Hello,

We make autopilots for sailing yachts of 10 to 15 tonnes and sell them through marine dealers, who also fit and service them. We now want our own linear drive: an electric push-pull ram that sits below deck and moves the rudder's tiller arm. We expect to sell 2,000 sets a year, each with its mounting hardware, and want to buy at about €450 a set.

The drive needs 300 mm of stroke and 26 mm/s unloaded. It must push and pull with 4,700 N at peak and 2,400 N for hours on end. Our controller supplies 12 V to the motor, up to 30 A, and reverses it by polarity. A second output of up to 4 A engages the drive. It must stay engaged down to 10.5 V. When that output is cut, the helm must come free for hand steering at once, whatever the motor is doing. The rudder sensor and current limits are ours.

On the boat, the tiller arm has a 13 mm hole 250 mm from the rudder stock. Arms are 12 to 35 mm thick and swing 35° each way between the boat's own stops. The other end bolts to a shelf with four M10 bolts on a 75 mm square. Fitters get the two ends in line only to within 4°.

Lockers are tight. With the ram in, we can allow 620 mm between the two pivots. The body may be 125 mm wide and reach 230 mm above the shelf. One person lies in there to fit it, so please keep the set under 9 kg.

The lockers are damp and salty, reach 50 °C and often lie beside a berth, so the drive should be quiet. A dealer should be able to change the motor with hand tools.

Regards

## Design

**What the rudder asks of the ram**

A 250 mm arm swinging 35° each way needs 2 × 250 × sin 35° = 287 mm of travel. The 300 mm stroke leaves 13 mm, 6.5 at each end, so the boat's stops come first if the fitter centres the ram. The arm's arc moves the eye 45 mm sideways and swings the drive by about 5°. Fitting error adds up to 4°.

The governing load is 4,700 N both ways. The second requirement pulls against it: with the current cut, the same ram must follow the hand wheel.

**A screw that can be driven backwards**

A trapezoidal screw of 16 x 4 is cheap. Its lead angle is about 5° and its friction angle about 7°, so the rudder could not turn it back. I take a catalogue ball screw, 16 mm with a 10 mm lead. A 5 mm lead would halve the torque, but the screw would spin twice as fast under the hand wheel and feel four times as heavy to accelerate.

At 90% efficiency, peak thrust needs 4,700 × 0.010 / (2π × 0.9) = 8.3 N m at the screw.

**The motor goes over the screw**

A motor in line with the screw adds its 125 mm to the length and saves only the belt's 18 mm. That gives over 660 mm between pivots, against 620. A motor beside the screw makes the body 186 mm wide, against 125. So the motor stands above the screw, in front of the chassis plate, and a belt behind the plate joins them.

**Twenty to one, quietly**

The brushed motor turns at 3,200 rpm. Divided by 20, that gives 3,200 / 20 × 10 / 60 = 26.7 mm/s. A belt takes the first 5:1, from 16 to 80 teeth, because a gear pair at motor speed would be heard in the berth. A planetary stage takes the remaining 4:1, with sun 24, planets 24 and ring 72.

With 80% efficiency through belt and gears, the motor gives 8.3 / 20 / 0.8 = 0.52 N m at peak and 0.27 N m at 2,400 N. It is rated for 0.6 and 0.3 N m.

**Letting go of the ring**

A clutch on the screw would carry 8.3 N m, and half of it would turn with the screw. If the ring gear is held instead, the clutch carries three quarters of that, 6.2 N m, and its magnet stands still in the housing. Released, the ring spins and the motor can do as it likes.

The magnet pulls a steel plate onto a 76 mm pot. I estimate 1,770 N of pull when hot at 10.5 V. With a friction of 0.15 at a radius of 36 mm, less 50 N of release spring, that holds (1,770 − 50) × 0.15 × 0.036 = 9.3 N m. The coil has 7.7 ohm and takes 1.6 A.

The pot's inner pole is ground back 0.15 mm so that it never touches. The magnetism left after switching off should then stay below the spring's force.

Bare ground faces could rust together and hold the helm. Plate and pot are therefore nitrocarburised and oxidised all over after grinding, and run dry. Were their 10 µm skins no better than air, they would ask for some 50 ampere-turns beyond the coil's 420. The pull would fall by a fifth to 1,400 N, and the hold to (1,400 − 50) × 0.15 × 0.036 = 7.3 N m.

**The path of the thrust**

A double-row angular contact bearing, rated 10 kN, holds the screw both ways. Its holder and flange clamp the 6 mm chassis plate, and four M5 screws carry 1,175 N each. The screw is rated 10.8 kN and the rod end 19 kN. At 2,400 N the screw lasts (10.8 / 2.4)³ = 91 million turns. The bearing, where thrust counts about 1.24 times, lasts some 38 million, or nearly 4,000 hours at full speed.

When the ram pulls, the plate hangs on the two lower housing screws and two studs above the screw. Nominal bending across its bore is about 145 MPa, against a yield near 276 MPa for 6061-T6.

The housing's two lugs pass the load to a 12 mm cross pin, a swivel block and the foot. The pin is 73 mm above the shelf, so two of the M10 bolts pull 4,700 × 73 / 75 / 2 = 2.3 kN each. The block swivels 21° each way and the cross pin takes the other direction. At the tiller, the ball tilts 13°. For an upright tiller pin, the fitter turns the eye a quarter turn on its thread and locks it with its nut.

The thrust meets the tiller pin 25 mm above the arm. The collar's ring, 23 mm across over a 13 mm hole, has a core radius of 3.8 mm, so its edge stays down only if the nut clamps with 4,700 × 25 / 3.8 = 31 kN. Cold-drawn 316 allows 23 kN. Friction would then hold 0.15 × 23 = 3.5 kN, and at peak the pin could shift in its hole. I therefore take XM-19, a propeller-shaft steel that withstands salt and yields at 720 MPa. Its greased nut, tightened to 85 N m, clamps with about 35 kN, and friction holds 0.15 × 35 = 5.25 kN. A torque wrench can miss by a quarter, though, and 26 kN would let the edge lift and hold only 3.9 kN. Whatever the friction, a 12.95 mm land just under the collar fits the hole closely and lets the arm take the thrust.

**Tube, rod and the ends of the stroke**

The tube is 50.8 mm across and the push rod 30 mm with a 22 mm bore, both in aluminium. In steel these two would add about 1.6 kg and break the 9 kg limit. With the rod's section taken over the full 856 mm, buckling starts at π² × 69,000 × 28,300 / 856² = 26 kN.

Two ribs inside the tube stop the nut turning, through a floating acetal guide. Polyurethane buffers end the stroke. At full reach, guide and nose bush span only 83 mm. How far their play lets the rod lean, and bend at peak thrust, has to be worked out.

**What 2,000 sets a year pay for**

- **Housing and foot:** gravity die cast in A356. Milling the housing would start from a 6 kg block, which the €450 does not allow. The housing's walls are 4.5 mm with 5° of draft outside, and only mating faces, bores and threads are machined.
- **Cover, large pulley, ring gear and sun disc:** injection moulded, in ABS, glass-filled nylon and acetal. The large pulley's drum is cut parallel afterwards.
- **Motor pulley and sun gear:** sintered, because their teeth run up to a flange.
- **Tube:** extruded with its ribs in 6063.
- **Chassis plate:** laser cut, then bored in one set-up.
- **Most other round parts:** turned. The swivel and cross pins are cold-drawn 316, the tiller pin strain-hardened XM-19.

Motor, screw, bearings, belt, most bushes, coil, breather and rod end are bought.

**Leads**

Red and black motor leads pass through two grommets in the plate and leave through the housing's back, with a cable tie on each side of the wall. Their connectors face opposite ways, so they cannot be swapped. The coil's cable has its own M12 gland.

**Keeping salt out**

A silane-modified polymer sealant closes the plate's rim on both sides, the cover's collar round the tube, and the heads of the cover and magnet screws. It must be free of silicone, whose vapour would foul the brushes of a motor shut in with it. The rod end's thread is greased.

Each full stroke moves π/4 × 30² × 300 = 212,000 mm³ of air, about a fifth of a litre. A tight body would suck it in past the wiper, with the salt. So the body breathes through a membrane vent in the housing's back, and a 6 mm hole in the plate joins the room under the cover to it.

**Building it and opening it again**

1. Holder, screw, bearing and flange go into the plate.
2. Nut guide, rod, tube and nose follow from the front.
3. The motor, pulleys and belt go on, then carrier, ring and clutch plate.
4. The housing, with the magnet inside, closes on two dowels and a thin bead of sealant after a shim has set the 0.4 mm clutch gap. The screws are tightened while the bead is wet, so that metal meets metal.
5. Pillars and cover come last, the cover on sealant too.

To change the belt or motor, a dealer takes the drive off its pins, cuts the sealant with a knife, removes the cover, unplugs the motor and takes off pillars and housing. With the motor slackened, the belt slides off to the rear. The motor is held by three M6 screws, and a spare comes with its pulley pressed on and with the same sealant to close the joints again.

**Against the email**

- **Thrust, 4,700 N peak and 2,400 N lasting:** met by calculation for the motor's torque, screw and bearings. Stresses in the lugs, the foot, the leaning rod and the ring gear's teeth aren't worked out yet, and must be before release. The motor's heat over hours under its cover, the clutch's hold, the plate under pull and the tiller pin, in a soft bronze arm too, are to be tested. The pin's grip on the arm, 5.25 kN by calculation, can fall below the peak with the nut's scatter. The land must then take the thrust, and the collar's foot must grow from 24 to about 32 mm to keep the edge down.
- **Speed, 26 mm/s:** to be tested, 26.7 calculated before friction.
- **Stroke, 300 mm:** met.
- **Supply:** coil met at 1.6 A of 4. The motor should need about 17 A of 30 at peak, to be tested.
- **Engaged at 10.5 V:** to be tested, 7.3 to 9.3 N m estimated against 6.2.
- **Helm free when cut:** to be tested on worn faces too.
- **Arm and shelf:** met but for the shelf's bolts. The pin clamps arms of 12 to 35 mm, and the foot has four 11 mm holes on 75 mm. The M10 bolts aren't in the set yet, as the shelf's thickness is still to be asked.
- **4° out of line:** met. The cover still clears a flat shelf by about 7 mm.
- **Length, 620 mm:** met, 556.
- **Width, 125 mm:** met, 112.
- **Height, 230 mm:** met, 201 level and about 209 tilted up 4°.
- **Mass, 9 kg:** met on an estimate of 7.8 kg.
- **50 °C, damp and salt:** to be tested. The joints are sealed, the ram's air passes a membrane and the clutch faces are oxidised. Rust could still lock those faces together and hold the helm if their skin wears through, so hold and release are to be tested after salt spray.
- **Quiet:** to be tested.
- **Dealer service:** met with hand tools, but off the boat.
- **€450:** not costed, so quotes for 2,000 sets a year must settle it. Castings, mouldings and a catalogue screw serve it.

I see three more weak spots. The tiller pin is highly stressed, with 390 MPa at its journal's root at peak thrust, and the edge of its collar then presses on the arm with about 230 MPa, which is more than soft bronze bears. It may dent and loosen the nut, which is a second reason for the wider collar. The clutch grips too hard to act as an overload fuse, so the controller's current limit must protect the drive. There are no limit switches, only buffers. The buyer has yet to confirm a limit near 17 A, and that the rudder sensor stops the motor short of the buffers.

design.py (build123d, millimetres) builds the pieces and their assembly, and ends with product, the parts list, where each made piece names the folder of its shop programs. Its other words: bodies: what moves as one, the first standing still; joins: how the copies of a body hold; joints: a tree, each at 0 in the pose drawn; stops: copies that meet at the end of a range; couples: gears, screws, belts and cables; followers: pushed along until they touch; springs: their two ends; cables: drawn only; order: each copy with the way it comes from, and how far; show: about six seconds of the product at work; stands: false if it is held, hung or bolted down; mounted: what a wall, door or bench holds; planet: wheels on a carrier; part_of: the larger machine; seat: steadied by a rider; in_place: wound, tied or threaded where it sits; carries: the load of its use; yearly: how many are made in a year; spec: the ratings, loads, sizes and flows of such a product; turn: leaves its place by turning; drives: what moves each axis; tools: tool points with their payload; unit: two parts of one bought reducer or screw; tolerances: datums, sizes and fits that matter, by piece. Part 1 of 3:

FILE: design.py
"""Below-deck autopilot linear drive, 12 V, 300 mm stroke, with its mounting foot and tiller pin."""

import functools
import math

from build123d import *

# The drive's own axes: z along the screw toward the rod's tip, from the chassis plate's front face; y toward the motor.

# Body section, shared by cover, plate and housing
BODY_W, BODY_TOP, BODY_BELLY = 112, 128, 58
CROWN_R, CORNER_R, BODY_DRAFT = 180, 10, 3.5

# Chassis plate
PLATE_T = 6
CASE_SCREWS = [(x, y) for x in (-41, 41) for y in (-36, 108)]
DOWELS = [(-43, -27), (43, 99)]
DOWEL_D, DOWEL_L = 4, 12
LEAD_HOLES, LEAD_HOLE_D = [(-23, 111), (23, 111)], 9
PILLARS = [(-33, 45), (33, 45)]
AIR_HOLE, AIR_HOLE_D = (45, 75), 6  # the room under the cover breathes through the housing
MOTOR_WINDOW_D, MOTOR_SLOT = 33, 2  # the motor shifts in its slots to tension the belt
CLEAR = {3: 3.4, 4: 4.5, 5: 5.5, 6: 6.6, 10: 11}  # clearance holes, ISO 273 medium
PITCH = {3: 0.5, 4: 0.7, 5: 0.8, 6: 1, 12: 1.75}
LEAD_IN = 0.5  # chamfer at the mouth of a bore that takes a fit

# Front cover
COVER_L, COVER_WALL, COVER_EDGE_R = 146, 2.5, 6
COLLAR_D, COLLAR_H, COLLAR_BORE = 68, 4, 51.4
COVER_POCKET_D, COVER_POCKET_H = 9, 4.5
LABEL_W, LABEL_H, LABEL_Y, LABEL_RECESS, LABEL_T = 53, 20, 78.5, 0.6, 0.25
PILLAR_AF, PILLAR_STUD, PILLAR_RUN_OUT, PILLAR_TAP = 7, 16, 3, 11  # their M5 studs also hold the plate's middle to the housing
PILLAR_L = COVER_L - COVER_POCKET_H - COVER_WALL

# Rear housing, from its joint face
HOUSING_L, HOUSING_WALL, HOUSING_FLOOR, HOUSING_EDGE_R = 75, 4.5, 6, 5
HOUSING_DRAFT, SLOPE_START, SLOPE_ANGLE, SLOPE_CROWN_R = 5, 12, 47, 200
RIM_STOCK, CAST_DRAFT, CAST_FILLET_R = 1.5, 2, 1.6
CASE_BOSS_R, CASE_TAP = 7, 14.5
POST_D, POST_TAP = 10, 12
PIVOT, LUG_R, LUG_ROOT, LUG_GAP, LUG_OUT = 93, 15, 44, 32.4, 30  # lugs for the 12 mm cross pin
PIN_BUSH_D, PIN_BUSH_L, PIN_BUSH_FLANGE, BUSH_FLANGE_T = 14, 12, 20, 1  # flanged plastic bushes in the lugs and the swivel block
LUG_SEAT, LUG_SPOT_D, FORK_LEAD_IN = LUG_OUT - BUSH_FLANGE_T, 22, 1  # their flanges stop on spot faces
OUTLET_Y, OUTLET_D = 48, 12  # for the motor's leads
GLAND, GLAND_D, GLAND_THREAD_L, GLAND_H = (-17.5, 42), 12, 8, 22  # M12 x 1.5 for the clutch cable, above the foot's reach
BREATHER, BREATHER_AF, BREATHER_H = (17.5, 42), 16, 7  # has the gland's thread, on the other side of the outlet

# Thrust bearing 3201 and its holder
THRUST_BORE, THRUST_D, THRUST_W, THRUST_Z = 12, 32, 15.9, -2
HOLDER_PILOT_D, HOLDER_COLLAR_D, HOLDER_COLLAR_L, HOLDER_END, HOLDER_THROAT = 52, 56, 9, 23, 18
HOLDER_Z = 0.5 - PLATE_T  # the pilot ends short of the plate's back, so that the flange clamps the plate
FLANGE_D, FLANGE_T, FLANGE_BORE, FLANGE_PCD, FLANGE_TAP = 60, 6, 26, 41.5, 11
BEARING_SHIM_T = 0.5  # picked in steps of 0.05, so that the flange also nips the outer ring

# Outer tube and nose
TUBE_D, TUBE_END, CAP_L, CAP_EDGE_R = 50.8, 406, 11, 2.5
TUBE_BORE, RIB_W, RIB_TIP = 44, 8, 20  # two ribs stop the nut turning
TUBE_THREAD, FINE, TUBE_THREAD_L, RELIEF_W, RELIEF_D = 46, 1.5, 14, 3, 2.2  # M46 x 1.5 at both ends
CAP_SPIGOT_L, CAP_PIN_PCD, CAP_PIN_D, CAP_PIN_DEPTH = 24, 42, 2.5, 4
NOSE_BUSH_D, NOSE_BUSH_L, NOSE_BUSH_PLAY = 35, 26, 0.15
WIPER_D, WIPER_SEAT, WIPER_LIP = 37, 3.5, 1.5  # its lip stands proud of the cap
BEAD_D, BEAD_Z, BEAD_L = 35.7, 3, 2.5  # the bush snaps in by this bead, as cold undoes a press fit
VENT_D, VENT_Z = 2.5, 17  # the tube breathes under the cover as the rod moves

# End buffers of 90 Shore A, backed all over: 12 MPa at peak thrust, and the rotor's 8 J squeeze them 2.5 mm
REAR_BUFFER, FRONT_BUFFER = (19, 32), (31, 40)  # bore, and the seat that each is pressed into
BUFFER_T, BUFFER_SEAT, BUFFER_GRIP, BUFFER_ROOM_D, BUFFER_Z = 8, 2, 0.3, 37, 17.5

# Ram
STROKE, RAM_OUT, SCREW_D, LEAD = 300, 1, 16, 10  # as drawn, the nut stands RAM_OUT off its rear buffer
NUT_D, NUT_L, NUT_NOSE, NUT_AF = 32, 46.5, 12, 28
NUT_FLAT_L, GUIDE_FLOAT, GUIDE_SHORT = 30, 0.2, 1.5  # the guide floats on the nut's flats and takes no thrust
GUIDE_PLAY, RIB_PLAY, GUIDE_FIT = 0.6, 0.3, 0.05  # the guide stays free in the tube's bore as extruded, also when it is hot
STOP_D, STOP_T = 38.5, 4  # the guide keeps this washer off the ribs
ROD_D, ROD_BORE, ROD_END, ROD_THREAD = 30, 22, 428, 26  # bore and M26 x 1.5 threads
PLUG_T, PLUG_L, PLUG_EDGE_R = 3, 14, 1.2
TIP_D, TIP_BUSH_L, OVERRUN = 10, 5, 6  # the nut's nose stays OVERRUN short of the bush at the front buffer, and the rod end's stud clear of the tip at the rear one
SCREW_AF, SCREW_FLAT_L = 13, 8  # a spanner holds the screw here while the bearing's nut is tightened
EYE_Z, EYE_D, EYE_W, EYE_BALL_D, EYE_BALL_W, EYE_STUD, EYE_TILT = 458, 32, 12, 22.2, 16, 54, 13  # ISO 12240-4 series K, bore 12
EYE_BEVEL, EYE_RACE_D, EYE_GROOVE_D, EYE_NECK, EYE_THREAD_L = 1, 25, 27, 20, 33
EYE_FLARE = [(13, -EYE_NECK), (25, -9.5, -24)]  # the neck blends the stud into the eye
NUT_Z = BUFFER_Z + BUFFER_T + RAM_OUT
ROD_Z = NUT_Z + NUT_L + STOP_T
SHOULDER_Z = THRUST_Z + THRUST_W
TIP_Z = NUT_Z - RAM_OUT + STROKE + NUT_L + NUT_NOSE + OVERRUN
TAIL_D, TAIL_Z, TAIL_END_D, TAIL_FLAT = 10, -11, 8, 4.2  # the flat, from the axis, keys the spring's seat

# Motor and belt stage, for a round-tooth belt of 3 mm pitch
MOTOR_Y, MOTOR_D, MOTOR_L, MOTOR_SHIELD = 71.35, 75, 125, 12
ARMATURE_D, ARMATURE_L = 44, 72
MOTOR_PCD, MOTOR_SPIGOT_D, MOTOR_SHAFT_D = 58, 30, 6
MOTOR_SCREWS = [(MOTOR_PCD / 2 * math.cos(math.radians(a)), MOTOR_PCD / 2 * math.sin(math.radians(a))) for a in (90, 210, 330)]
BELT_PITCH, BELT_TEETH, BELT_W, BELT_LAND, BELT_BACK = 3, 100, 15, 0.38, 0.8
BELT_TOOTH = [(0.35, 1.14), (0.65, 0.94), (0.87, 0.55), (1, 0)]  # half a tooth: along the belt, depth
SMALL_TEETH, LARGE_TEETH, PULLEY_W, SMALL_FLANGE_T, LARGE_FLANGE_T = 16, 80, 16.5, 1.5, 2
GROOVE_R, GROOVE_DEPTH, TOOTH_TIP_R = 1, 1.17, 0.25
DRUM_STOCK, GROOVE_DRAFT = 0.2, 0.5  # only the large pulley's grooves keep their draft, where 51 teeth share 80 N
SMALL_FLANGE_D, LARGE_FLANGE_D, LARGE_RIM_BORE, LARGE_STEP_D, LARGE_STEP_H = 19, 81, 68, 66.5, 4
WEB_T, HUB_D, HUB_L, BUSH_D, BUSH_L, MOULD_DRAFT = 3, 20, 10, 14, 16, 0.6  # the bush reaches on into the sun, and stops there
DISC_D, DISC_T, DISC_PCD, PEG_D, PEG_L, PEG_GRIP = 45, 3, 37, 4, 2.8, 0.1  # four tight pegs between the screws take the torque

# Planetary stage; teeth and pins get 2 g of a stiff synthetic grease that is safe on acetal
MODULE, SUN_TEETH, PLANET_TEETH, RING_TEETH, BACKLASH = 0.8, 24, 24, 72, 0.06
ORBIT_R = MODULE * (SUN_TEETH + PLANET_TEETH) / 2
SUN_FLANGE_D, SUN_FLANGE_T, SUN_W = 31, 5.5, 12
SPLINE_TEETH, SPLINE_D, SPLINE_ROOT_D, TOOTH_LEAD_IN = 30, 25.4, 22.4, 0.6  # the sun's spline is tight in the disc, and bears on it with 4 MPa at peak
PLANET_W, PLANET_HUB_D, PLANET_HUB_L, PLANET_PIN_D, PLANET_PIN_L, PLANET_SHIM = 10, 11, 1, 4, 22, 0.5
CARRIER_D, CARRIER_T, CARRIER_PIN_D, CARRIER_PIN_L, CARRIER_PIN_ANGLE = 48, 9, 4, 30, 45
CARRIER_PIN_DEPTH, CARRIER_DRIFT_D = (CARRIER_D + CARRIER_PIN_L) / 2, 3  # the pin stops on a step, and is driven out through the small hole
RING_D, RING_WALL_D, RING_WALL, RING_PCD, RING_SKIRT, RING_RISE, RING_FACE = 78, 65, 2.5, 71, 12, 9.5, 8
KEY_W, KEY_L, RING_SCREW_ANGLE = 6, 4.5, 22.5  # two keys on the ring take its torque to notches in the clutch plate
SHIM_T, FLOAT, PRESS = 1, 0.1, 0.02  # the shims on the tail are picked in steps of 0.1 to leave FLOAT
BRONZE_BORE_OVER, PLASTIC_BORE_OVER = 0.04, 0.1  # the bushes' bores as sold; pressed in, they close to H7 and E10

# Clutch, dry: the plate bears on the outer pole; plate and pot are ground, then nitrocarburised and oxidised all over, so that the faces don't rust together
# Plate and pot are turned from hot-rolled, peeled bar, which keeps little magnetism, as their plans order it
CLUTCH_T, CLUTCH_PILOT_D, CLUTCH_PILOT_L, CLUTCH_RECESS = 6, 60.6, 1, (40, 62, 0.5)
CLUTCH_BUSH_D, CLUTCH_BUSH_L, CLUTCH_BUSH_FLANGE, CLUTCH_WASHER_T = 12, 7, 18, 1  # the spring's load rubs only on the bush's flange or the washer, at 0.4 MPa
SEAT_D, SEAT_T, SEAT_PLAY, SPRING_L = 17, 1, 0.2, 3
CLUTCH_GAP = 0.4  # its shim is picked before the housing is closed, from a depth reading on each half
POT_D, POT_SEAT, POT_FLOOR, COIL_D, COIL_BORE = 76, 1.5, 7, 68, 40
POT_COVE = (POT_D + 1.2, 0.7, 1)  # lead-in of the magnet's seat: diameter, depth, radius
POLE_RELIEF, POLE_BAND = 0.15, 0.02  # the inner pole is ground back and never touches, so that the spring overcomes the residual magnetism
POT_MOUTH_D, POT_TAP, POT_SCREWS = 21, 7, [(x, y) for x in (-7.5, 7.5) for y in (-13, 13)]
TROUGH_R, SLEEVE_D, SLEEVE_L, SLEEVE_H = (COIL_D + COIL_BORE) / 4, 4.5, 5, 9.75  # the coil's leads leave through the pot's wall, toward the gland
TAIL_BEARING_D, TAIL_BEARING_W, TAIL_FLOAT = 16, 5, 0.8  # ball bearing 688; the tail slides in it, so it takes no thrust

# Rear faces of what is stacked on the screw's tail
HUB_Z = TAIL_Z - SHIM_T - FLOAT - HUB_L
PULLEY_Z = HUB_Z + HUB_L - PULLEY_W
DISC_Z = HUB_Z - DISC_T
SUN_Z = DISC_Z - SUN_FLANGE_T - SUN_W
CARRIER_Z = SUN_Z - FLOAT - SHIM_T - CARRIER_T
PLANET_Z = CARRIER_Z + CARRIER_T + PLANET_SHIM + FLOAT
CLUTCH_Z = CARRIER_Z - SHIM_T - CLUTCH_PILOT_L - CLUTCH_T
SEAT_Z = CLUTCH_Z - BUSH_FLANGE_T - SEAT_T
SPRING_Z = SEAT_Z - SPRING_L
CLIP_Z = SPRING_Z - SHIM_T - 1
POT_Z = -PLATE_T - HOUSING_L + HOUSING_FLOOR - POT_SEAT
POT_L = CLUTCH_Z - CLUTCH_GAP - POT_Z
TAIL_BEARING_Z = CLIP_Z - 1.2 - TAIL_FLOAT - TAIL_BEARING_W

# Leads
LEAD_D, LEAD_PAIR, CLUTCH_CABLE_D, CORE_D = 4, (2.4, OUTLET_Y), 4, 1.5  # where the motor's leads lie side by side in the outlet
BULLET_D, BULLET_PIN_D, BULLET_PIN_L, BARREL_L, BULLET_Z = 6.6, 5, 9, 12, 34
BULLET_L = 2 * BARREL_L + BULLET_PIN_L
TIE_W, TIE_T, TIE_HEAD, MARKER_D, MARKER_L = 3.6, 1.2, (6.4, 6.2, 4.6), 5.4, 8
HANK_CENTRE = (46, 195)

# Mounting foot; its front is at -y
FOOT_W, FOOT_T, FOOT_H, FOOT_CORNER_R, FOOT_EDGE_R = 95, 12, 103, 6, 2.5
FOOT_HOLES = 75  # four M10 bolts
UPRIGHT_W, UPRIGHT_DRAFT, UPRIGHT_BLEND_R = 31, 2, 10
UPRIGHT_KNEE, UPRIGHT_TOP = (-9, 80), (-12, FOOT_H)
JAW_Z, JAW_H, JAW_BACK, JAW_R, SWIVEL_Y = 54, 38, 16, 4.5, -35
JAW_LEAD_IN_Y = -45.2  # where the mouth begins to flare
PIN_D, PIN_PLAY = 12, 0.05
SWIVEL_HEAD_D, SWIVEL_PIN_L, SWIVEL_DRIFT_D = 13, 66, 6  # the pin stops on a flat floor, and is driven out from the sole
BLOCK_W, BLOCK_H, BLOCK_BACK, BLOCK_FRONT, BLOCK_R, CROSS_OFFSET, BLOCK_EDGE = 32, 35.8, 11, 26, 10, 14, 0.8
CROSS_PIN_L, CROSS_CLIPS, CLIP_WIRE, CLIP_L, CLIP_HOLE_D = 82, 68, 2, 34, 2.5

# Tiller pin, from its shoulder: M12 for a 13 mm hole in a tiller arm 12 to 35 thick; at 85 N m its greased nut keeps the collar seated, so the shank hardly bends
TILLER_LAND_D, TILLER_LAND_L, TILLER_RELIEF_L = 12.95, 9, 1.5  # the land fits the arm's hole, and ends in a relief under the collar
TILLER_SHANK, TILLER_THREAD_L, TILLER_COLLAR_D, TILLER_COLLAR_L, TILLER_SHANK_R = 54, 42, 24, 16, 0.5
TILLER_AF, TILLER_FLAT_L, TILLER_JOURNAL, TILLER_CLIP = 19, 10, 25, 21
# The ball stands on a raised seat, and the washer floats above it, so the eye tilts freely; the journal's root sees 390 MPa at peak and 200 at rated thrust
TILLER_SEAT_D, TILLER_SEAT_Z, TILLER_ROOT_R = 16, TILLER_COLLAR_L + 1, 1

# Where the three groups lie
DRIVE = Location(Plane((0, 0, BODY_BELLY), x_dir=(1, 0, 0), z_dir=(0, -1, 0)))
FOOT = Pos(140, 108, 0)
TILLER = Pos(51, -366, TILLER_COLLAR_D / 2) * Rot(-90, 0, 0)

UP = (Align.CENTER, Align.CENTER, Align.MIN)
DOWN = (Align.CENTER, Align.CENTER, Align.MAX)


def tan(degrees):
    return math.tan(math.radians(degrees))


def around(d, count=4, start=45):
    """Even places on a bolt circle."""
    return [(d / 2 * math.cos(math.radians(start + 360 * k / count)), d / 2 * math.sin(math.radians(start + 360 * k / count))) for k in range(count)]


def half_section(*runs):
    """The sketch of a round piece, from corners (diameter, z) or (diameter, z, radius of the arc that ends there)."""
    corners = [corner for run in runs for corner in run]
    with BuildSketch(Plane.XZ, mode=Mode.PRIVATE) as section:
        with BuildLine():
            for a, b in zip(corners, corners[1:] + corners[:1]):
                if len(b) == 3:
                    RadiusArc((a[0] / 2, a[1]), (b[0] / 2, b[1]), -b[2])
                else:
                    Line((a[0] / 2, a[1]), (b[0] / 2, b[1]))
        make_face()
    return section.sketch


def chamfered(d, z0, z1, c0=0.5, c1=0.5):
    """Corners of a diameter from z0 up to z1 with both edges broken; negative chamfers for a bore."""
    return [(d - 2 * c0, z0), *[(d, z0 + abs(c0))] * bool(c0), *[(d, z1 - abs(c1))] * bool(c1), (d - 2 * c1, z1)]


def blind_hole(d, depth, thread=None):
    """The sketch of a drilled hole down from z = 0, with its point; thread: (size, length) if it is tapped."""
    mouth = [(thread[0], -thread[1]), (thread[0], 0)] if thread else [(d, 0)]
    return half_section([(0, -depth - d / 2 / tan(70)), (d, -depth)], [(d, -thread[1])] if thread else [], mouth, [(0, 0)])


def tapped_hole(size, length):
    """A blind hole for a coarse thread, drilled two and a half pitches deeper."""
    with BuildPart(mode=Mode.PRIVATE) as hole:
        revolve(blind_hole(size - PITCH[size], length + 2.5 * PITCH[size], (size, length)), Axis.Z)
    return hole.part


def body_section(inset=0):
    """Parallel sides between two crowns, with sharp corners."""
    half, top, belly = BODY_W / 2 - inset, BODY_TOP - inset, inset - BODY_BELLY
    sag = CROWN_R - inset - math.sqrt((CROWN_R - inset) ** 2 - half ** 2)
    with BuildSketch(mode=Mode.PRIVATE) as section:
        with BuildLine():
            upper = ThreePointArc((half, top - sag), (0, top), (-half, top - sag))
            lower = ThreePointArc((-half, belly + sag), (0, belly), (half, belly + sag))
            Line(upper @ 1, lower @ 0)
            Line(lower @ 1, upper @ 0)
        make_face()
    return section.sketch


def gear_section(teeth, tip_r, root_r, thinning):
    """Involute spur teeth of 20 degrees, the first on +x."""
    pitch_r = MODULE * teeth / 2
    base_r = pitch_r * math.cos(math.radians(20))

    def flank(r, side, turn):
        pressure = math.acos(min(base_r / r, 1))
        half = (math.pi * MODULE / 2 - thinning) / (2 * pitch_r) + tan(20) - math.radians(20) - math.tan(pressure) + pressure
        return r * math.cos(turn + side * half), r * math.sin(turn + side * half)

    start_r, step = max(base_r, root_r), 2 * math.pi / teeth
    radii, edges = (start_r, (start_r + tip_r) / 2, tip_r), []
    for turn in (k * step for k in range(teeth)):
        edges += [Edge.make_three_point_arc(*(flank(r, side, turn) for r in radii)) for side in (-1, 1)]
        edges.append(Edge.make_line(flank(tip_r, -1, turn), flank(tip_r, 1, turn)))
        edges.append(Edge.make_line(flank(root_r, 1, turn), flank(root_r, -1, turn + step)))
        if root_r < base_r:
            edges += [Edge.make_line(flank(root_r, side, turn), flank(base_r, side, turn)) for side in (-1, 1)]
    return Face(Wire(edges))


def spur_section(teeth):
    return gear_section(teeth, MODULE * (teeth / 2 + 1), MODULE * (teeth / 2 - 1.25), BACKLASH)


def two_flats(d, across, corner_r):
    """A round with flats facing +y and -y."""
    with BuildSketch(mode=Mode.PRIVATE) as section:
        Circle(d / 2)
        Rectangle(d + 2, across, mode=Mode.INTERSECT)
        fillet([v for v in section.vertices() if abs(v.Y) > 1], corner_r)
    return section.sketch


def d_section(d, flat):
    """A round with one flat, so far from the axis toward -y."""
    with BuildSketch(mode=Mode.PRIVATE) as section:
        Circle(d / 2)
        with Locations((0, -flat)):
            Rectangle(d, d, align=(Align.CENTER, Align.MAX), mode=Mode.SUBTRACT)
    return section.sketch


def sharp(part, edge, hollow=False):
    """Whether the faces at an edge meet at an angle; with hollow, only in an inside corner."""
    normals = [f.normal_at(edge @ 0.5) for f in part.faces() if any(edge.is_same(e) for e in f.edges())]
    a, b = normals[0], normals[-1]
    return a.get_angle(b) > 10 and (not hollow or part.is_inside(edge @ 0.5 + (a - b).normalized() * 0.2))


def pitch_radius(teeth):
    return teeth * BELT_PITCH / (2 * math.pi)


# ---------------------------------------------------------------- body

def plate_outline():
    with BuildSketch(mode=Mode.PRIVATE) as outline:
        add(body_section())
        fillet(outline.vertices(), CORNER_R)
    return outline.sketch


def make_chassis_plate():
    with BuildPart() as plate:
        extrude(plate_outline(), -PLATE_T, dir=(0, 0, 1))
        CounterSinkHole(HOLDER_PILOT_D / 2, HOLDER_PILOT_D / 2 + LEAD_IN, None, 90)
        with Locations(*DOWELS):
            CounterSinkHole((DOWEL_D - PRESS) / 2, DOWEL_D / 2 + LEAD_IN, None, 90)
        with Locations((0, MOTOR_Y)):
            Hole(MOTOR_WINDOW_D / 2)
        with BuildSketch():
            with Locations(*[(x, MOTOR_Y + y) for x, y in MOTOR_SCREWS]):
                SlotCenterToCenter(MOTOR_SLOT, CLEAR[6], rotation=90)
        extrude(amount=-PLATE_T, mode=Mode.SUBTRACT)
        for places, d in ((CASE_SCREWS, CLEAR[6]), (LEAD_HOLES, LEAD_HOLE_D), (PILLARS, CLEAR[5]), ([AIR_HOLE], AIR_HOLE_D)):
            with Locations(*places):
                Hole(d / 2)
    return plate.part


@functools.cache
def cover_form(inset):
    """The cover's skin, or with an inset the room in it."""
    with BuildPart(mode=Mode.PRIVATE) as form:
        extrude(body_section(inset), COVER_L - inset, dir=(0, 0, 1), taper=BODY_DRAFT)
        fillet([e for e in form.edges() if e.bounding_box().size.Z > 1], CORNER_R - inset)
        fillet(form.faces().sort_by(Axis.Z)[-1].edges(), COVER_EDGE_R - inset)
    return form.part


def make_front_cover():
    inner, top = COVER_L - COVER_WALL, COVER_L + COLLAR_H
    with BuildPart() as cover:
        add(cover_form(0))
        add(cover_form(COVER_WALL), mode=Mode.SUBTRACT)
        with Locations((0, 0, COVER_L)):  # collar round the tube
            Cone(COLLAR_D / 2, COLLAR_D / 2 - COLLAR_H * tan(BODY_DRAFT), COLLAR_H, align=UP)
        fillet(cover.edges().sort_by(Axis.Z)[-1], COLLAR_H - 0.5)
        groove_in, groove_out = COLLAR_BORE + 2 * COVER_WALL, COLLAR_D - 2 * COVER_WALL
        revolve(half_section([(groove_in, inner), (groove_out, inner), (groove_out - 1, top - COVER_WALL), (groove_in + 0.4, top - COVER_WALL)]), Axis.Z, mode=Mode.SUBTRACT)
        with Locations((0, 0, inner)):
            Cone(COLLAR_BORE / 2 + 0.2, COLLAR_BORE / 2, top - inner, align=UP, mode=Mode.SUBTRACT)
        with Locations(*[(x, y, PILLAR_L) for x, y in PILLARS]):  # screw wells
            Cone(COVER_POCKET_D / 2 + 1.6, COVER_POCKET_D / 2 + 1.8, inner - PILLAR_L, align=UP)
            Hole(CLEAR[4] / 2)
        with Locations(*[(x, y, COVER_L) for x, y in PILLARS]):
            Cone(COVER_POCKET_D / 2 - 0.2, COVER_POCKET_D / 2, COVER_POCKET_H, align=DOWN, mode=Mode.SUBTRACT)
        fillet([e for e in cover.edges().filter_by(GeomType.CIRCLE) if e.center().Z > PILLAR_L and sharp(cover.part, e, hollow=True) and e.radius > COVER_POCKET_D / 2], COVER_WALL / 4)
        with BuildSketch(Plane.XY.offset(COVER_L)):
            with Locations((0, LABEL_Y)):
                RectangleRounded(LABEL_W, LABEL_H, 1)
        extrude(amount=-LABEL_RECESS, mode=Mode.SUBTRACT)
    return cover.part


LABEL_CUT = (LABEL_W - 0.8, LABEL_H - 0.8, 0.6)


def make_label():
    with BuildPart() as label:
        with BuildSketch():
            RectangleRounded(*LABEL_CUT)
        extrude(amount=LABEL_T)
    return label.part


PILLAR_STUD_OUT = chamfered(5, -PILLAR_STUD, 0, 0.6, 0)


def make_cover_pillar():
    with BuildPart() as pillar:
        with BuildSketch():
            RegularPolygon(PILLAR_AF / 2, 6, major_radius=False)
        extrude(amount=PILLAR_L)
        revolve(half_section([(0, -PILLAR_STUD)], PILLAR_STUD_OUT, [(0, 0)]), Axis.Z)
        with Locations((0, 0, PILLAR_L)):
            add(tapped_hole(4, PILLAR_TAP), mode=Mode.SUBTRACT)
    return pillar.part


@functools.cache
def housing_form(inset, depth):
    """The housing's skin, or with an inset the room in it, from the top of the rim's machining stock."""
    slope = Pos(0, BODY_TOP - SLOPE_START * tan(HOUSING_DRAFT), -SLOPE_START) * Rot(-SLOPE_ANGLE, 0, 0) * Pos(0, -SLOPE_CROWN_R, 0)
    with BuildPart(mode=Mode.PRIVATE) as form:
        extrude(Pos(0, 0, RIM_STOCK) * body_section(inset - RIM_STOCK * tan(HOUSING_DRAFT)), depth + RIM_STOCK, dir=(0, 0, -1), taper=HOUSING_DRAFT)
        fillet([e for e in form.edges() if e.bounding_box().size.Z > 1], CORNER_R - inset)
        with Locations(slope):
            Cylinder(SLOPE_CROWN_R - inset, 4 * BODY_TOP, mode=Mode.INTERSECT)
        rim = form.faces().sort_by(Axis.Z)[-1]
        back = form.faces().sort_by(Axis.Z)[0]
        sloping = max((f for f in form.faces() if f.normal_at().Y > 0.3 and f.normal_at().Z < -0.3), key=lambda f: f.area)
        fillet(set(back.edges() + sloping.edges()) - set(rim.edges()), max(HOUSING_EDGE_R - inset, 3))
    return form.part


@functools.cache
def housing_casting():
    reach = HOUSING_L + RIM_STOCK
    with BuildPart(mode=Mode.PRIVATE) as room:
        add(housing_form(HOUSING_WALL, HOUSING_L - HOUSING_FLOOR))
        for x, y in CASE_SCREWS:  # corner bosses, long enough for a dowel beside the screw
            along = 2 * CASE_BOSS_R + 30 + (8 if any(math.dist((x, y), d) < 12 for d in DOWELS) else 0)
            with BuildSketch(Plane.XY.offset(RIM_STOCK)):
                with Locations((x + math.copysign(15, x), y + math.copysign(30 + CASE_BOSS_R - along / 2, y))):
                    RectangleRounded(2 * CASE_BOSS_R + 30, along, CASE_BOSS_R - 1)
            extrude(amount=-reach, taper=-CAST_DRAFT, mode=Mode.SUBTRACT)
        with Locations(*[(x, y, RIM_STOCK) for x, y in PILLARS]):  # posts for the pillars
            Cone(POST_D / 2 + reach * tan(CAST_DRAFT), POST_D / 2, reach, align=DOWN, mode=Mode.SUBTRACT)
    lug_l, lug_in, lug_out = PIVOT + LUG_R - HOUSING_L, LUG_GAP / 2 - 2.3, LUG_OUT + 1.2
    with BuildPart(mode=Mode.PRIVATE) as lug:
        with BuildSketch(Plane.YZ):
            with BuildLine():
                right = PolarLine((LUG_ROOT / 2, -HOUSING_L), 1, 90)
                nose = CenterArc((0, -PIVOT), LUG_R, 200, 140)
                Polyline(nose @ 1, right @ 0, right @ 1, (-LUG_ROOT / 2, 1 - HOUSING_L), (-LUG_ROOT / 2, -HOUSING_L), nose @ 0)
            make_face()
        extrude(amount=BODY_W / 2)
        with BuildSketch(Plane.XZ):
            with Locations(((lug_in + lug_out) / 2, 1 - HOUSING_L)):
                Trapezoid(lug_out - lug_in, lug_l + 2, 90 - CAST_DRAFT, rotation=180, align=(Align.CENTER, Align.MIN))
        extrude(amount=LUG_ROOT, both=True, mode=Mode.INTERSECT)
    with BuildPart(mode=Mode.PRIVATE) as casting:
        add(housing_form(0, HOUSING_L))
        add(room.part, mode=Mode.SUBTRACT)
        add([lug.part, lug.part.mirror(Plane.YZ)])
        fillet([e for e in casting.edges() if sharp(casting.part, e, hollow=True)], CAST_FILLET_R)
    return casting.part


LUG_TIP = PIVOT + LUG_R


def make_rear_housing():
    floor = HOUSING_FLOOR - HOUSING_L
    with BuildPart() as housing:
        add(housing_casting())
        Box(4 * BODY_W, 4 * BODY_TOP, 2 * RIM_STOCK, align=UP, mode=Mode.SUBTRACT)  # joint face
        with Locations(*CASE_SCREWS):
            add(tapped_hole(6, CASE_TAP), mode=Mode.SUBTRACT)
        with Locations(*PILLARS):
            add(tapped_hole(5, POST_TAP), mode=Mode.SUBTRACT)
        with Locations(*DOWELS):
            CounterSinkHole(DOWEL_D / 2 + 0.025, DOWEL_D / 2 + LEAD_IN, DOWEL_L - PLATE_T + 2, 90)
        with Locations((0, 0, floor - POT_SEAT)):  # seat of the magnet, and its lead-in
            Cylinder(POT_D / 2, 2 * POT_SEAT, align=UP, mode=Mode.SUBTRACT)
        d, depth, r = POT_COVE
        revolve(half_section([(0, floor - depth), (d - 2 * r, floor - depth), (d, floor - depth + r, r), (d, floor + 2 * POT_SEAT), (0, floor + 2 * POT_SEAT)]), Axis.Z, mode=Mode.SUBTRACT)
        with Locations(Plane.XY.offset(-HOUSING_L).reverse()):
            with Locations(*POT_SCREWS):
                CounterSinkHole(CLEAR[4] / 2, 4.5, HOUSING_FLOOR, 90)
        for (x, y), d in (((0, OUTLET_Y), OUTLET_D), (GLAND, GLAND_D), (BREATHER, GLAND_D)):
            with Locations((x, y, floor)):
                Cylinder(d / 2, 4 * HOUSING_FLOOR, mode=Mode.SUBTRACT)
        with BuildSketch(Plane.XZ):  # inner faces of the lugs, flared at their tips
            right = [(LUG_GAP / 2, -HOUSING_L - 1), (LUG_GAP / 2, FORK_LEAD_IN - LUG_TIP), (LUG_GAP / 2 + 2 * FORK_LEAD_IN, -FORK_LEAD_IN - LUG_TIP)]
            Polygon(*right[::-1], *[(-x, z) for x, z in right], align=None)
        extrude(amount=LUG_ROOT, both=True, mode=Mode.SUBTRACT)
        with Locations(*[Pos(side * LUG_SEAT, 0, -PIVOT) * Rot(0, side * 90, 0) for side in (-1, 1)]):
            Cylinder(LUG_SPOT_D / 2, LUG_R, align=UP, mode=Mode.SUBTRACT)
            CounterSinkHole(PIN_BUSH_D / 2, PIN_BUSH_D / 2 + LEAD_IN, LUG_SEAT, 90)
    return housing.part


# ---------------------------------------------------------------- tube and ram

TUBE_MINOR, ROD_MINOR = TUBE_THREAD - FINE, ROD_THREAD - FINE
HOLDER_OUT = [
    *chamfered(HOLDER_PILOT_D - 0.04, HOLDER_Z, 0, 0.5, 0), *chamfered(HOLDER_COLLAR_D, 0, HOLDER_COLLAR_L, 0.3, 1),
    (TUBE_THREAD - RELIEF_D, HOLDER_COLLAR_L), (TUBE_THREAD - RELIEF_D, HOLDER_COLLAR_L + RELIEF_W), *chamfered(TUBE_THREAD, HOLDER_COLLAR_L + RELIEF_W, HOLDER_END, 0, 1)]
HOLDER_SEAT = [*chamfered(THRUST_D, HOLDER_Z, SHOULDER_Z, -LEAD_IN, 0), *chamfered(FLANGE_BORE, SHOULDER_Z, SHOULDER_Z + 0.5, 0, 0), (HOLDER_THROAT, SHOULDER_Z + 0.5)]
HOLDER_FRONT = [
    (HOLDER_THROAT, BUFFER_Z), *chamfered(REAR_BUFFER[1], BUFFER_Z, BUFFER_Z + BUFFER_SEAT, 0, -LEAD_IN), *chamfered(BUFFER_ROOM_D, BUFFER_Z + BUFFER_SEAT, HOLDER_END, 0, -LEAD_IN)]


def make_bearing_holder():
    with BuildPart() as holder:
        revolve(half_section(HOLDER_OUT, HOLDER_FRONT[::-1], HOLDER_SEAT[::-1]), Axis.Z)
        with Locations(*[Pos(x, y, HOLDER_Z) * Rot(180, 0, 0) for x, y in around(FLANGE_PCD, start=0)]):
            add(tapped_hole(5, FLANGE_TAP), mode=Mode.SUBTRACT)
    return holder.part


FLANGE_L = FLANGE_T + PLATE_T + THRUST_Z - BEARING_SHIM_T
FLANGE_OUT = [*chamfered(FLANGE_D, 0, FLANGE_T, 0.5, 0.3), *chamfered(THRUST_D - 0.05, FLANGE_T, FLANGE_L, 0, 0.5)]
FLANGE_IN = chamfered(FLANGE_BORE, 0, FLANGE_L, -0.3, -0.3)


def make_bearing_flange():
    with BuildPart() as flange:
        revolve(half_section(FLANGE_OUT, FLANGE_IN[::-1]), Axis.Z)
        with Locations(Plane.XY.reverse()):
            with Locations(*around(FLANGE_PCD, start=0)):
                CounterSinkHole(CLEAR[5] / 2, 5.6, FLANGE_T, 90)
    return flange.part


TUBE_L = TUBE_END - HOLDER_COLLAR_L
TUBE_REAR_BORE_L, TUBE_FRONT_BORE_L = TUBE_THREAD_L + 5, CAP_SPIGOT_L - BUFFER_SEAT + BUFFER_T + 1


def tube_section():
    with BuildSketch(mode=Mode.PRIVATE) as section:
        Circle(TUBE_D / 2)
        Circle(TUBE_BORE / 2, mode=Mode.SUBTRACT)
        with Locations(*[(0, side * (RIB_TIP + 2)) for side in (-1, 1)]):
            RectangleRounded(RIB_W, 4, 0.6)
    return section.sketch


def make_outer_tube():
    with BuildPart() as tube:
        extrude(tube_section(), TUBE_L)
        for end, depth in ((Plane.XY.reverse(), TUBE_REAR_BORE_L), (Plane.XY.offset(TUBE_L), TUBE_FRONT_BORE_L)):
            with Locations(end):
                Cylinder(TUBE_MINOR / 2, depth, align=DOWN, mode=Mode.SUBTRACT)
                Cylinder(TUBE_THREAD / 2, TUBE_THREAD_L + 1, align=DOWN, mode=Mode.SUBTRACT)
        chamfer(tube.edges().filter_by(GeomType.CIRCLE).filter_by(lambda e: e.radius > TUBE_D / 2 - 0.01), 0.3)
        with Locations(Pos(TUBE_D / 2, 0, VENT_Z) * Rot(0, 90, 0)):
            Hole(VENT_D / 2, 5)
    return tube.part


CAP_SPIGOT = [
    *chamfered(TUBE_MINOR - 0.2, -CAP_SPIGOT_L, -TUBE_THREAD_L, 0.5, 0), (TUBE_THREAD, 0.85 - TUBE_THREAD_L), (TUBE_THREAD, -RELIEF_W),
    (TUBE_THREAD - RELIEF_D, -RELIEF_W), (TUBE_THREAD - RELIEF_D, 0)]
CAP_HEAD = [*chamfered(TUBE_D, 0, CAP_L - CAP_EDGE_R, 0.3, 0), (TUBE_D - 2 * CAP_EDGE_R, CAP_L, CAP_EDGE_R)]
CAP_PINS = around(CAP_PIN_PCD, 2, 115)
NOSE_BUSH_Z = BUFFER_SEAT - CAP_SPIGOT_L
CAP_SEATS = [*chamfered(FRONT_BUFFER[1], -CAP_SPIGOT_L, NOSE_BUSH_Z, -LEAD_IN, 0), *chamfered(NOSE_BUSH_D, NOSE_BUSH_Z, NOSE_BUSH_Z + NOSE_BUSH_L, -0.5, 0), (ROD_D + 1, NOSE_BUSH_Z + NOSE_BUSH_L)]
CAP_GROOVE = chamfered(BEAD_D + 0.2, NOSE_BUSH_Z + BEAD_Z - 0.2, NOSE_BUSH_Z + BEAD_Z + BEAD_L + 0.3, 0, 0)
CAP_MOUTH = [(ROD_D + 1, CAP_L - WIPER_SEAT), *chamfered(WIPER_D, CAP_L - WIPER_SEAT, CAP_L, 0, -0.4)]


def make_nose_cap():
    with BuildPart() as cap:
        revolve(half_section(CAP_SPIGOT, CAP_HEAD, CAP_MOUTH[::-1], CAP_SEATS[::-1]), Axis.Z)
        revolve(half_section(CAP_GROOVE, [(0, z) for _, z in CAP_GROOVE[::-1]]), Axis.Z, mode=Mode.SUBTRACT)
        with Locations(*[(x, y, CAP_L) for x, y in CAP_PINS]):  # for a pin spanner
            Hole(CAP_PIN_D / 2, CAP_PIN_DEPTH)
    return cap.part


NOSE_BUSH = [
    *chamfered(NOSE_BUSH_D, 0, BEAD_Z, 0.5, 0), (BEAD_D, BEAD_Z), (BEAD_D, BEAD_Z + 1), *chamfered(NOSE_BUSH_D, BEAD_Z + BEAD_L, NOSE_BUSH_L, 0, 0.5)
], chamfered(ROD_D + NOSE_BUSH_PLAY, 0, NOSE_BUSH_L, -0.5, -0.5)


def make_nose_bush():
    with BuildPart() as bush:
        revolve(half_section(NOSE_BUSH[0], NOSE_BUSH[1][::-1]), Axis.Z)
    return bush.part


def buffer_ring(bore, seat):
    """A buffer, standing on the floor of its seat."""
    d, lean = seat + BUFFER_GRIP, 2 * BUFFER_T * tan(MOULD_DRAFT)
    with BuildPart() as ring:
        revolve(half_section([(bore, 0), (d, 0), (d - lean, BUFFER_T), (bore + lean, BUFFER_T)]), Axis.Z)
    return ring.part


def make_rear_buffer():
    return buffer_ring(*REAR_BUFFER)


def make_front_buffer():
    return buffer_ring(*FRONT_BUFFER)


STOP_BORE = ROD_THREAD + 0.1


def make_stop_washer():
    return make_ring(STOP_BORE, STOP_D, STOP_T)


ROD_L = ROD_END - ROD_Z
ROD_THREAD_LS, ROD_RUN_OUT = (NUT_NOSE - 1, PLUG_L + 1), 4  # at the nut and at the plug
ROD_OUT = chamfered(ROD_D, 0, ROD_L, 0.3, 0.3)


def make_push_rod():
    with BuildPart() as rod:
        revolve(half_section(ROD_OUT, [(ROD_BORE, ROD_L), (ROD_BORE, 0)]), Axis.Z)
        for end, length in zip((Plane.XY.reverse(), Plane.XY.offset(ROD_L)), ROD_THREAD_LS):
            with Locations(end):
                Cylinder(ROD_MINOR / 2, length + ROD_RUN_OUT, align=DOWN, mode=Mode.SUBTRACT)
                Cylinder(ROD_THREAD / 2, length, align=DOWN, mode=Mode.SUBTRACT)
    return rod.part


PLUG_OUT = [
    *chamfered(ROD_THREAD, -PLUG_L, -RELIEF_W, 1, 0), (ROD_THREAD - RELIEF_D, -RELIEF_W), (ROD_THREAD - RELIEF_D, 0),
    *chamfered(ROD_D, 0, PLUG_T - PLUG_EDGE_R, 0.3, 0), (ROD_D - 2 * PLUG_EDGE_R, PLUG_T, PLUG_EDGE_R)]


def make_rod_plug():
    with BuildPart() as plug:
        revolve(half_section(PLUG_OUT, [(12, PLUG_T), (12, -PLUG_L)]), Axis.Z)
    return plug.part


GUIDE_L, GUIDE_STEP = NUT_L - GUIDE_SHORT - GUIDE_FLOAT, NUT_L - NUT_FLAT_L - GUIDE_SHORT + GUIDE_FLOAT
GUIDE_OUT, GUIDE_IN = chamfered(TUBE_BORE - GUIDE_PLAY, 0, GUIDE_L, 0.8, 0.8), chamfered(NUT_D + GUIDE_FIT, 0, GUIDE_STEP, -LEAD_IN, 0)
GUIDE_SLOT_W, GUIDE_SLOT_FLOOR, GUIDE_CORNER_R = RIB_W + RIB_PLAY, RIB_TIP - RIB_PLAY, 3.5


def guide_seat(stock=0):
    return two_flats(NUT_D + GUIDE_FIT - 2 * stock, NUT_AF + GUIDE_FIT - 2 * stock, GUIDE_CORNER_R)


def make_nut_guide():
    with BuildPart() as guide:
        revolve(half_section(GUIDE_OUT, [(0, GUIDE_L), (0, GUIDE_STEP)], GUIDE_IN[::-1]), Axis.Z)
        extrude(guide_seat(), GUIDE_L, mode=Mode.SUBTRACT)
        with Locations(*[(0, side * (GUIDE_SLOT_FLOOR + 3)) for side in (-1, 1)]):
            Box(GUIDE_SLOT_W, 6, GUIDE_L, align=UP, mode=Mode.SUBTRACT)
    return guide.part


TIP_BUSH = chamfered(ROD_BORE - 0.5, 0, TIP_BUSH_L, 0.5, 1), chamfered(TIP_D, 0, TIP_BUSH_L, -0.4, -0.4)


def make_screw_bush():
    with BuildPart() as bush:
        revolve(half_section(TIP_BUSH[0], TIP_BUSH[1][::-1]), Axis.Z)
    return bush.part


# ---------------------------------------------------------------- belt, gears and clutch

MOTOR_SEAT_D, MOTOR_LEAD_IN_D = MOTOR_SHAFT_D - PRESS, MOTOR_SHAFT_D + 0.6


def belt_teeth(teeth, start, stock=0, grown=0):
    """A pulley's outline, with stock on the tips of its teeth, and so much fuller all round."""
    r = pitch_radius(teeth) - BELT_LAND
    with BuildSketch(mode=Mode.PRIVATE) as outline:
        Circle(r + stock + grown)
        with PolarLocations(r + GROOVE_R - GROOVE_DEPTH, teeth, start):
            Circle(GROOVE_R - grown, mode=Mode.SUBTRACT)
        fillet(outline.vertices(), TOOTH_TIP_R + stock + grown)
    return outline.sketch


def make_motor_pulley():
    with BuildPart() as pulley:  # sintered, as its few teeth in mesh bear no draft
        extrude(belt_teeth(SMALL_TEETH, 90), PULLEY_W)
        with Locations((0, 0, PULLEY_W)):
            Cylinder(SMALL_FLANGE_D / 2, SMALL_FLANGE_T, align=UP)
        with Locations(Plane.XY.reverse()):
            CounterSinkHole(MOTOR_SEAT_D / 2, MOTOR_LEAD_IN_D / 2, None, 90)
    return pulley.part


WEB_Z, BUSH_SEAT_D, PEGS = PULLEY_W - HUB_L, BUSH_D - 0.05, around(DISC_PCD, start=0)
DRUM_D = 2 * (pitch_radius(LARGE_TEETH) - BELT_LAND)


@functools.cache
def large_pulley_moulding():
    top, web_top = PULLEY_W + LARGE_FLANGE_T, WEB_Z + WEB_T
    step = web_top + LARGE_STEP_H
    with BuildPart(mode=Mode.PRIVATE) as pulley:
        loft([belt_teeth(LARGE_TEETH, 0, DRUM_STOCK, -PULLEY_W * tan(GROOVE_DRAFT)), Pos(0, 0, PULLEY_W) * belt_teeth(LARGE_TEETH, 0, DRUM_STOCK)], ruled=True)
        with Locations((0, 0, PULLEY_W)):
            Cylinder(LARGE_FLANGE_D / 2, LARGE_FLANGE_T, align=UP)
        Cone(LARGE_RIM_BORE / 2 + 0.2, LARGE_RIM_BORE / 2, WEB_Z, align=UP, mode=Mode.SUBTRACT)
        revolve(half_section([
            (0, web_top), (LARGE_STEP_D, web_top), (LARGE_STEP_D + 0.2, step), (LARGE_RIM_BORE, step), (LARGE_RIM_BORE + 0.2, top), (0, top)]), Axis.Z, mode=Mode.SUBTRACT)
        with Locations((0, 0, web_top)):
            Cone(HUB_D / 2 + 0.15, HUB_D / 2, PULLEY_W - web_top, align=UP)
            with Locations(*around(DISC_PCD)):  # bosses for the sun disc's screws
                Cone(3.1, 3, 5, align=UP)
        fillet([e for e in pulley.edges().filter_by(GeomType.CIRCLE) if WEB_Z - 0.1 < e.arc_center.Z < web_top + 0.1], WEB_T / 4)
        for places, d in ((around(DISC_PCD), 2.3), (PEGS, PEG_D)):
            with Locations(*places):
                Hole(d / 2)
    return pulley.part


def make_large_pulley():
    with BuildPart() as pulley:
        add(large_pulley_moulding())
        revolve(half_section([(DRUM_D, 0), (LARGE_FLANGE_D + 1, 0), (LARGE_FLANGE_D + 1, PULLEY_W), (DRUM_D, PULLEY_W)]), Axis.Z, mode=Mode.SUBTRACT)  # the drum is cut parallel
        with Locations((0, 0, PULLEY_W)):
            CounterSinkHole(BUSH_SEAT_D / 2, BUSH_D / 2 + LEAD_IN, None, 90)
    return pulley.part


def spline_section(under=0):
    """The sun's spline, or so much smaller all round."""
    return gear_section(SPLINE_TEETH, SPLINE_D / 2 - under, SPLINE_ROOT_D / 2 - under, 2 * under)


def make_sun_disc():
    with BuildPart() as disc:
        Cylinder(DISC_D / 2, DISC_T, align=UP)
        extrude(spline_section(PRESS), DISC_T, dir=(0, 0, 1), mode=Mode.SUBTRACT)
        with Locations(*around(DISC_PCD)):
            Hole(1.6)
        with Locations(*[(x, y, DISC_T) for x, y in PEGS]):
            Cylinder((PEG_D + PEG_GRIP) / 2, PEG_L, align=UP)
        chamfer(disc.edges().group_by(Axis.Z)[-1], LEAD_IN)
    return disc.part


SUN_L, SUN_BORE, SUN_TIP_D = SUN_W + SUN_FLANGE_T + DISC_T - FLOAT, TAIL_D + 0.3, MODULE * (SUN_TEETH + 2)
SUN_SEAT = chamfered(BUSH_D, HUB_Z + HUB_L - BUSH_L - SUN_Z, SUN_L, 0, -LEAD_IN)
SUN_MOUTH = [(SUN_BORE + 2 * LEAD_IN, 0), (SUN_BORE, LEAD_IN)]
SUN_EDGES = [(SUN_TIP_D - 4 * TOOTH_LEAD_IN, 0), (SUN_TIP_D, TOOTH_LEAD_IN)], [(SPLINE_D, SUN_L - LEAD_IN), (SPLINE_D - 2 * LEAD_IN, SUN_L)]


def make_sun_gear():
    with BuildPart() as sun:  # the teeth run up to the flange, so it is sintered, and filled with oil in place of plating
        extrude(spur_section(SUN_TEETH), SUN_W, dir=(0, 0, 1))
        with Locations((0, 0, SUN_W)):
            Cylinder(SUN_FLANGE_D / 2, SUN_FLANGE_T, align=UP)
        extrude(Pos(0, 0, SUN_W + SUN_FLANGE_T) * spline_section(), DISC_T - FLOAT, dir=(0, 0, 1))
        rim = [(2 * SUN_FLANGE_D, z) for z in (SUN_EDGES[0][1][1], SUN_EDGES[1][0][1])]
        revolve(half_section(SUN_EDGES[0], rim, SUN_EDGES[1], SUN_SEAT[::-1], [(SUN_BORE, SUN_SEAT[0][1])], SUN_MOUTH[::-1]), Axis.Z, mode=Mode.INTERSECT)
    return sun.part

PLANET_L, PLANET_BORE, PLANET_TIP_D = PLANET_W + 2 * PLANET_HUB_L, PLANET_PIN_D + 0.05, MODULE * (PLANET_TEETH + 2)
PLANET_OUT = [
    (PLANET_HUB_D, 0), (PLANET_HUB_D, PLANET_HUB_L), *chamfered(PLANET_TIP_D, PLANET_HUB_L, PLANET_HUB_L + PLANET_W, TOOTH_LEAD_IN, TOOTH_LEAD_IN),
    (PLANET_HUB_D, PLANET_HUB_L + PLANET_W), (PLANET_HUB_D, PLANET_L)]
PLANET_IN = chamfered(PLANET_BORE, 0, PLANET_L, -0.3, -0.3)


def make_planet_gear():
    with BuildPart() as planet:
        revolve(half_section(PLANET_OUT, PLANET_IN[::-1]), Axis.Z)
        extrude(spur_section(PLANET_TEETH), PLANET_L, dir=(0, 0, 1), mode=Mode.INTERSECT)
    return planet.part


CARRIER = chamfered(CARRIER_D, 0, CARRIER_T), chamfered(TAIL_D, 0, CARRIER_T, -0.4, -0.4)
PLANETS = around(2 * ORBIT_R, start=0)
CARRIER_PIN = Pos(0, 0, CARRIER_T / 2) * Rot(0, 0, CARRIER_PIN_ANGLE) * Rot(0, 90, 0)


def make_planet_carrier():
    with BuildPart() as carrier:
        revolve(half_section(CARRIER[0], CARRIER[1][::-1]), Axis.Z)
        with Locations(*[(x, y, CARRIER_T) for x, y in PLANETS]):  # the pins are pressed down onto an anvil, flush with the back
            CounterSinkHole((PLANET_PIN_D - PRESS) / 2, PLANET_PIN_D / 2 + 0.3, None, 90)
        with Locations(CARRIER_PIN * Pos(0, 0, CARRIER_D / 2)):
            CounterSinkHole(CARRIER_PIN_D / 2, CARRIER_PIN_D / 2 + LEAD_IN, CARRIER_PIN_DEPTH, 90)
            Hole(CARRIER_DRIFT_D / 2)
    return carrier.part


RING_H, RING_ROOT_R, RING_TIP_R = RING_SKIRT + RING_RISE, MODULE * (RING_TEETH / 2 + 1.4), MODULE * (RING_TEETH / 2 - 0.9)
RING_SCREWS, RING_MOUTH = around(RING_PCD, start=RING_SCREW_ANGLE), [(2 * RING_ROOT_R + 0.4, RING_H), (2 * RING_TIP_R - 0.4, RING_H - TOOTH_LEAD_IN)]


def key_slots(width):
    """Two slots that run out toward +x and -x, from round ends on the screws' circle."""
    with BuildSketch(mode=Mode.PRIVATE) as slots:
        with PolarLocations(RING_PCD / 2 + KEY_W, 2):
            SlotCenterToCenter(2 * KEY_W, width)
    return slots.sketch


def make_ring_gear():
    """Its inner wall sits on the clutch plate's pilot all round, and keeps the grease from the friction face."""
    under, teeth_z, bore, wall = RING_SKIRT - RING_WALL, RING_H - RING_FACE, 2 * RING_ROOT_R + 0.4, CLUTCH_PILOT_D + 2 * RING_WALL
    with BuildPart() as ring:
        revolve(half_section([
            (CLUTCH_PILOT_D + 0.05, 0), (wall, 0), (wall + 0.3, under), (RING_D - 2 * RING_WALL - 0.3, under), (RING_D - 2 * RING_WALL, 0),
            (RING_D, 0), (RING_D - 0.4, RING_SKIRT), (RING_WALL_D, RING_SKIRT), (RING_WALL_D - 0.3, RING_H)], RING_MOUTH, [(RING_MOUTH[1][0], teeth_z), (bore, teeth_z)]), Axis.Z)
        gaps = gear_section(RING_TEETH, RING_ROOT_R, RING_TIP_R, -2 * BACKLASH)
        extrude(Pos(0, 0, teeth_z) * Rot(0, 0, 180 / RING_TEETH) * gaps, RING_FACE, dir=(0, 0, 1), mode=Mode.SUBTRACT)
        with Locations(*RING_SCREWS):  # screw columns, and room for the heads
            Cone(3.1, 3.25, under, align=UP)
            Cone(CLEAR[3] / 2 + 0.1, CLEAR[3] / 2 - 0.05, RING_SKIRT, align=UP, mode=Mode.SUBTRACT)
            with Locations((0, 0, RING_SKIRT)):
                Cone(3.6, 3.75, RING_RISE, align=UP, mode=Mode.SUBTRACT)
        with BuildSketch(Plane.XY.offset(under)):  # keys, cored from their tips
            add(key_slots(KEY_W + 2 * under * tan(MOULD_DRAFT)))
            Circle(RING_D / 2 - 0.4, mode=Mode.INTERSECT)
        extrude(amount=-under - KEY_L, taper=MOULD_DRAFT)
        with Locations(*[(x, y, -KEY_L) for x, y in around(RING_PCD, 2, 0)]):
            Cone(1.25, 1.1, under + KEY_L, align=UP, mode=Mode.SUBTRACT)
        with Locations(*around(RING_PCD - 1, start=RING_SCREW_ANGLE + 45)):  # small holes in the shelf
            Hole(1.25)
        with BuildSketch(Plane.XZ, mode=Mode.PRIVATE) as gusset:
            Polygon((RING_WALL_D / 2 - 1, RING_SKIRT), (RING_D / 2 - 0.8, RING_SKIRT), (RING_WALL_D / 2 - 1, RING_SKIRT + 5), align=None)
        for k in range(8):
            extrude(Rot(0, 0, 45 * k) * gusset.sketch, 0.75, both=True)
    return ring.part


CLUTCH_L = CLUTCH_T + CLUTCH_PILOT_L
CLUTCH_OUT = [*chamfered(RING_D, 0, CLUTCH_T, 0.4, 0.3), *chamfered(CLUTCH_PILOT_D, CLUTCH_T, CLUTCH_L, 0, 0.3)]
CLUTCH_IN = [*chamfered(CLUTCH_BUSH_D, 0, CLUTCH_L - CLUTCH_WASHER_T, -0.3, 0), *chamfered(CLUTCH_BUSH_FLANGE + 0.2, CLUTCH_L - CLUTCH_WASHER_T, CLUTCH_L, 0, -0.3)]


def make_clutch_plate():
    inner, outer, depth = CLUTCH_RECESS
    with BuildPart() as plate:
        revolve(half_section(CLUTCH_OUT, CLUTCH_IN[::-1]), Axis.Z)
        revolve(half_section([(inner, 0), (outer, 0), (outer, depth), (inner, depth)]), Axis.Z, mode=Mode.SUBTRACT)  # between the poles
        extrude(key_slots(KEY_W), CLUTCH_L, mode=Mode.SUBTRACT)
        with Locations(*RING_SCREWS):
            Hole(3 / 2)
    return plate.part


def seat_hole():
    return d_section(TAIL_D + SEAT_PLAY, TAIL_FLAT + SEAT_PLAY / 2)


def make_spring_seat():
    """Keyed to the tail, it turns with the spring, so that the spring's crests never slide."""
    with BuildPart() as seat:
        Cylinder(SEAT_D / 2, SEAT_T, align=UP)
        extrude(seat_hole(), SEAT_T, mode=Mode.SUBTRACT)
    return seat.part


POT_SHOULDER, INNER_POLE = TAIL_BEARING_Z - POT_Z, POT_L - POLE_RELIEF
POT_OUT = chamfered(POT_D - 0.04, 0, POT_L, 0.5, 0.3)
POT_IN = [
    (13, 0), (13, POT_SHOULDER), *chamfered(TAIL_BEARING_D - PRESS / 2, POT_SHOULDER, POT_SHOULDER + TAIL_BEARING_W, 0, -0.3),
    *chamfered(POT_MOUTH_D, POT_SHOULDER + TAIL_BEARING_W, INNER_POLE, 0, -0.3), (2 * TROUGH_R, INNER_POLE), (2 * TROUGH_R, POT_L)]
GLAND_ANGLE = math.degrees(math.atan2(GLAND[1], GLAND[0]))
SLEEVE = Rot(0, 0, GLAND_ANGLE) * Pos(COIL_D / 2, 0, SLEEVE_H) * Rot(0, 90, 0)


def make_magnet_pot():
    with BuildPart() as pot:
        revolve(half_section(POT_OUT, POT_IN[::-1]), Axis.Z)
        revolve(half_section(chamfered(COIL_D, POT_FLOOR, POT_L, 0, 0), chamfered(COIL_BORE, POT_FLOOR, POT_L, 0, 0)[::-1]), Axis.Z, mode=Mode.SUBTRACT)
        with Locations(*[Pos(x, y, 0) * Rot(180, 0, 0) for x, y in POT_SCREWS]):
            add(tapped_hole(4, POT_TAP), mode=Mode.SUBTRACT)
        with Locations(SLEEVE):
            Cylinder(SLEEVE_D / 2, 2 * SLEEVE_L, mode=Mode.SUBTRACT)
    return pot.part


# ---------------------------------------------------------------- foot and pins

@functools.cache
def foot_casting():
    half, root = FOOT_W / 2, UPRIGHT_W / 2
    edge, top = half - FOOT_T * tan(CAST_DRAFT), root - (FOOT_H - FOOT_T) * tan(UPRIGHT_DRAFT)
    below = half + RIM_STOCK * tan(CAST_DRAFT)
    with BuildPart(mode=Mode.PRIVATE) as foot:
        with BuildSketch(Plane.XZ) as front:
            right = [(below, -RIM_STOCK), (edge, FOOT_T), (root, FOOT_T), (top, FOOT_H)]
            Polygon(*right, *[(-x, z) for x, z in right[::-1]], align=None)
            fillet([v for v in front.vertices() if abs(abs(v.X) - root) < 0.01], UPRIGHT_BLEND_R)
        extrude(amount=FOOT_W, both=True)
        with BuildSketch(Plane.YZ) as side:
            Polygon((-below, -RIM_STOCK), (below, -RIM_STOCK), (edge - 0.05, FOOT_T + 1.4), UPRIGHT_KNEE, UPRIGHT_TOP, (FOOT_H * tan(CAST_DRAFT) / 2 - half, FOOT_H), align=None)
            fillet([v for v in side.vertices() if abs(v.Y - UPRIGHT_KNEE[1]) < 0.01], 20)
        extrude(amount=FOOT_W, both=True, mode=Mode.INTERSECT)
        fillet([e for e in foot.edges() if abs(e.center().X) > edge and abs(e.center().Y) > edge - 1 and e.center().Z > 0], FOOT_CORNER_R)
        fillet([e for e in foot.edges() if e.bounding_box().min.Z > FOOT_T - 0.1 and sharp(foot.part, e)], FOOT_EDGE_R)
    return foot.part


SWIVEL_DRILL_D, SWIVEL_REAMED_L = PIN_D - 0.3, SWIVEL_PIN_L - 0.6
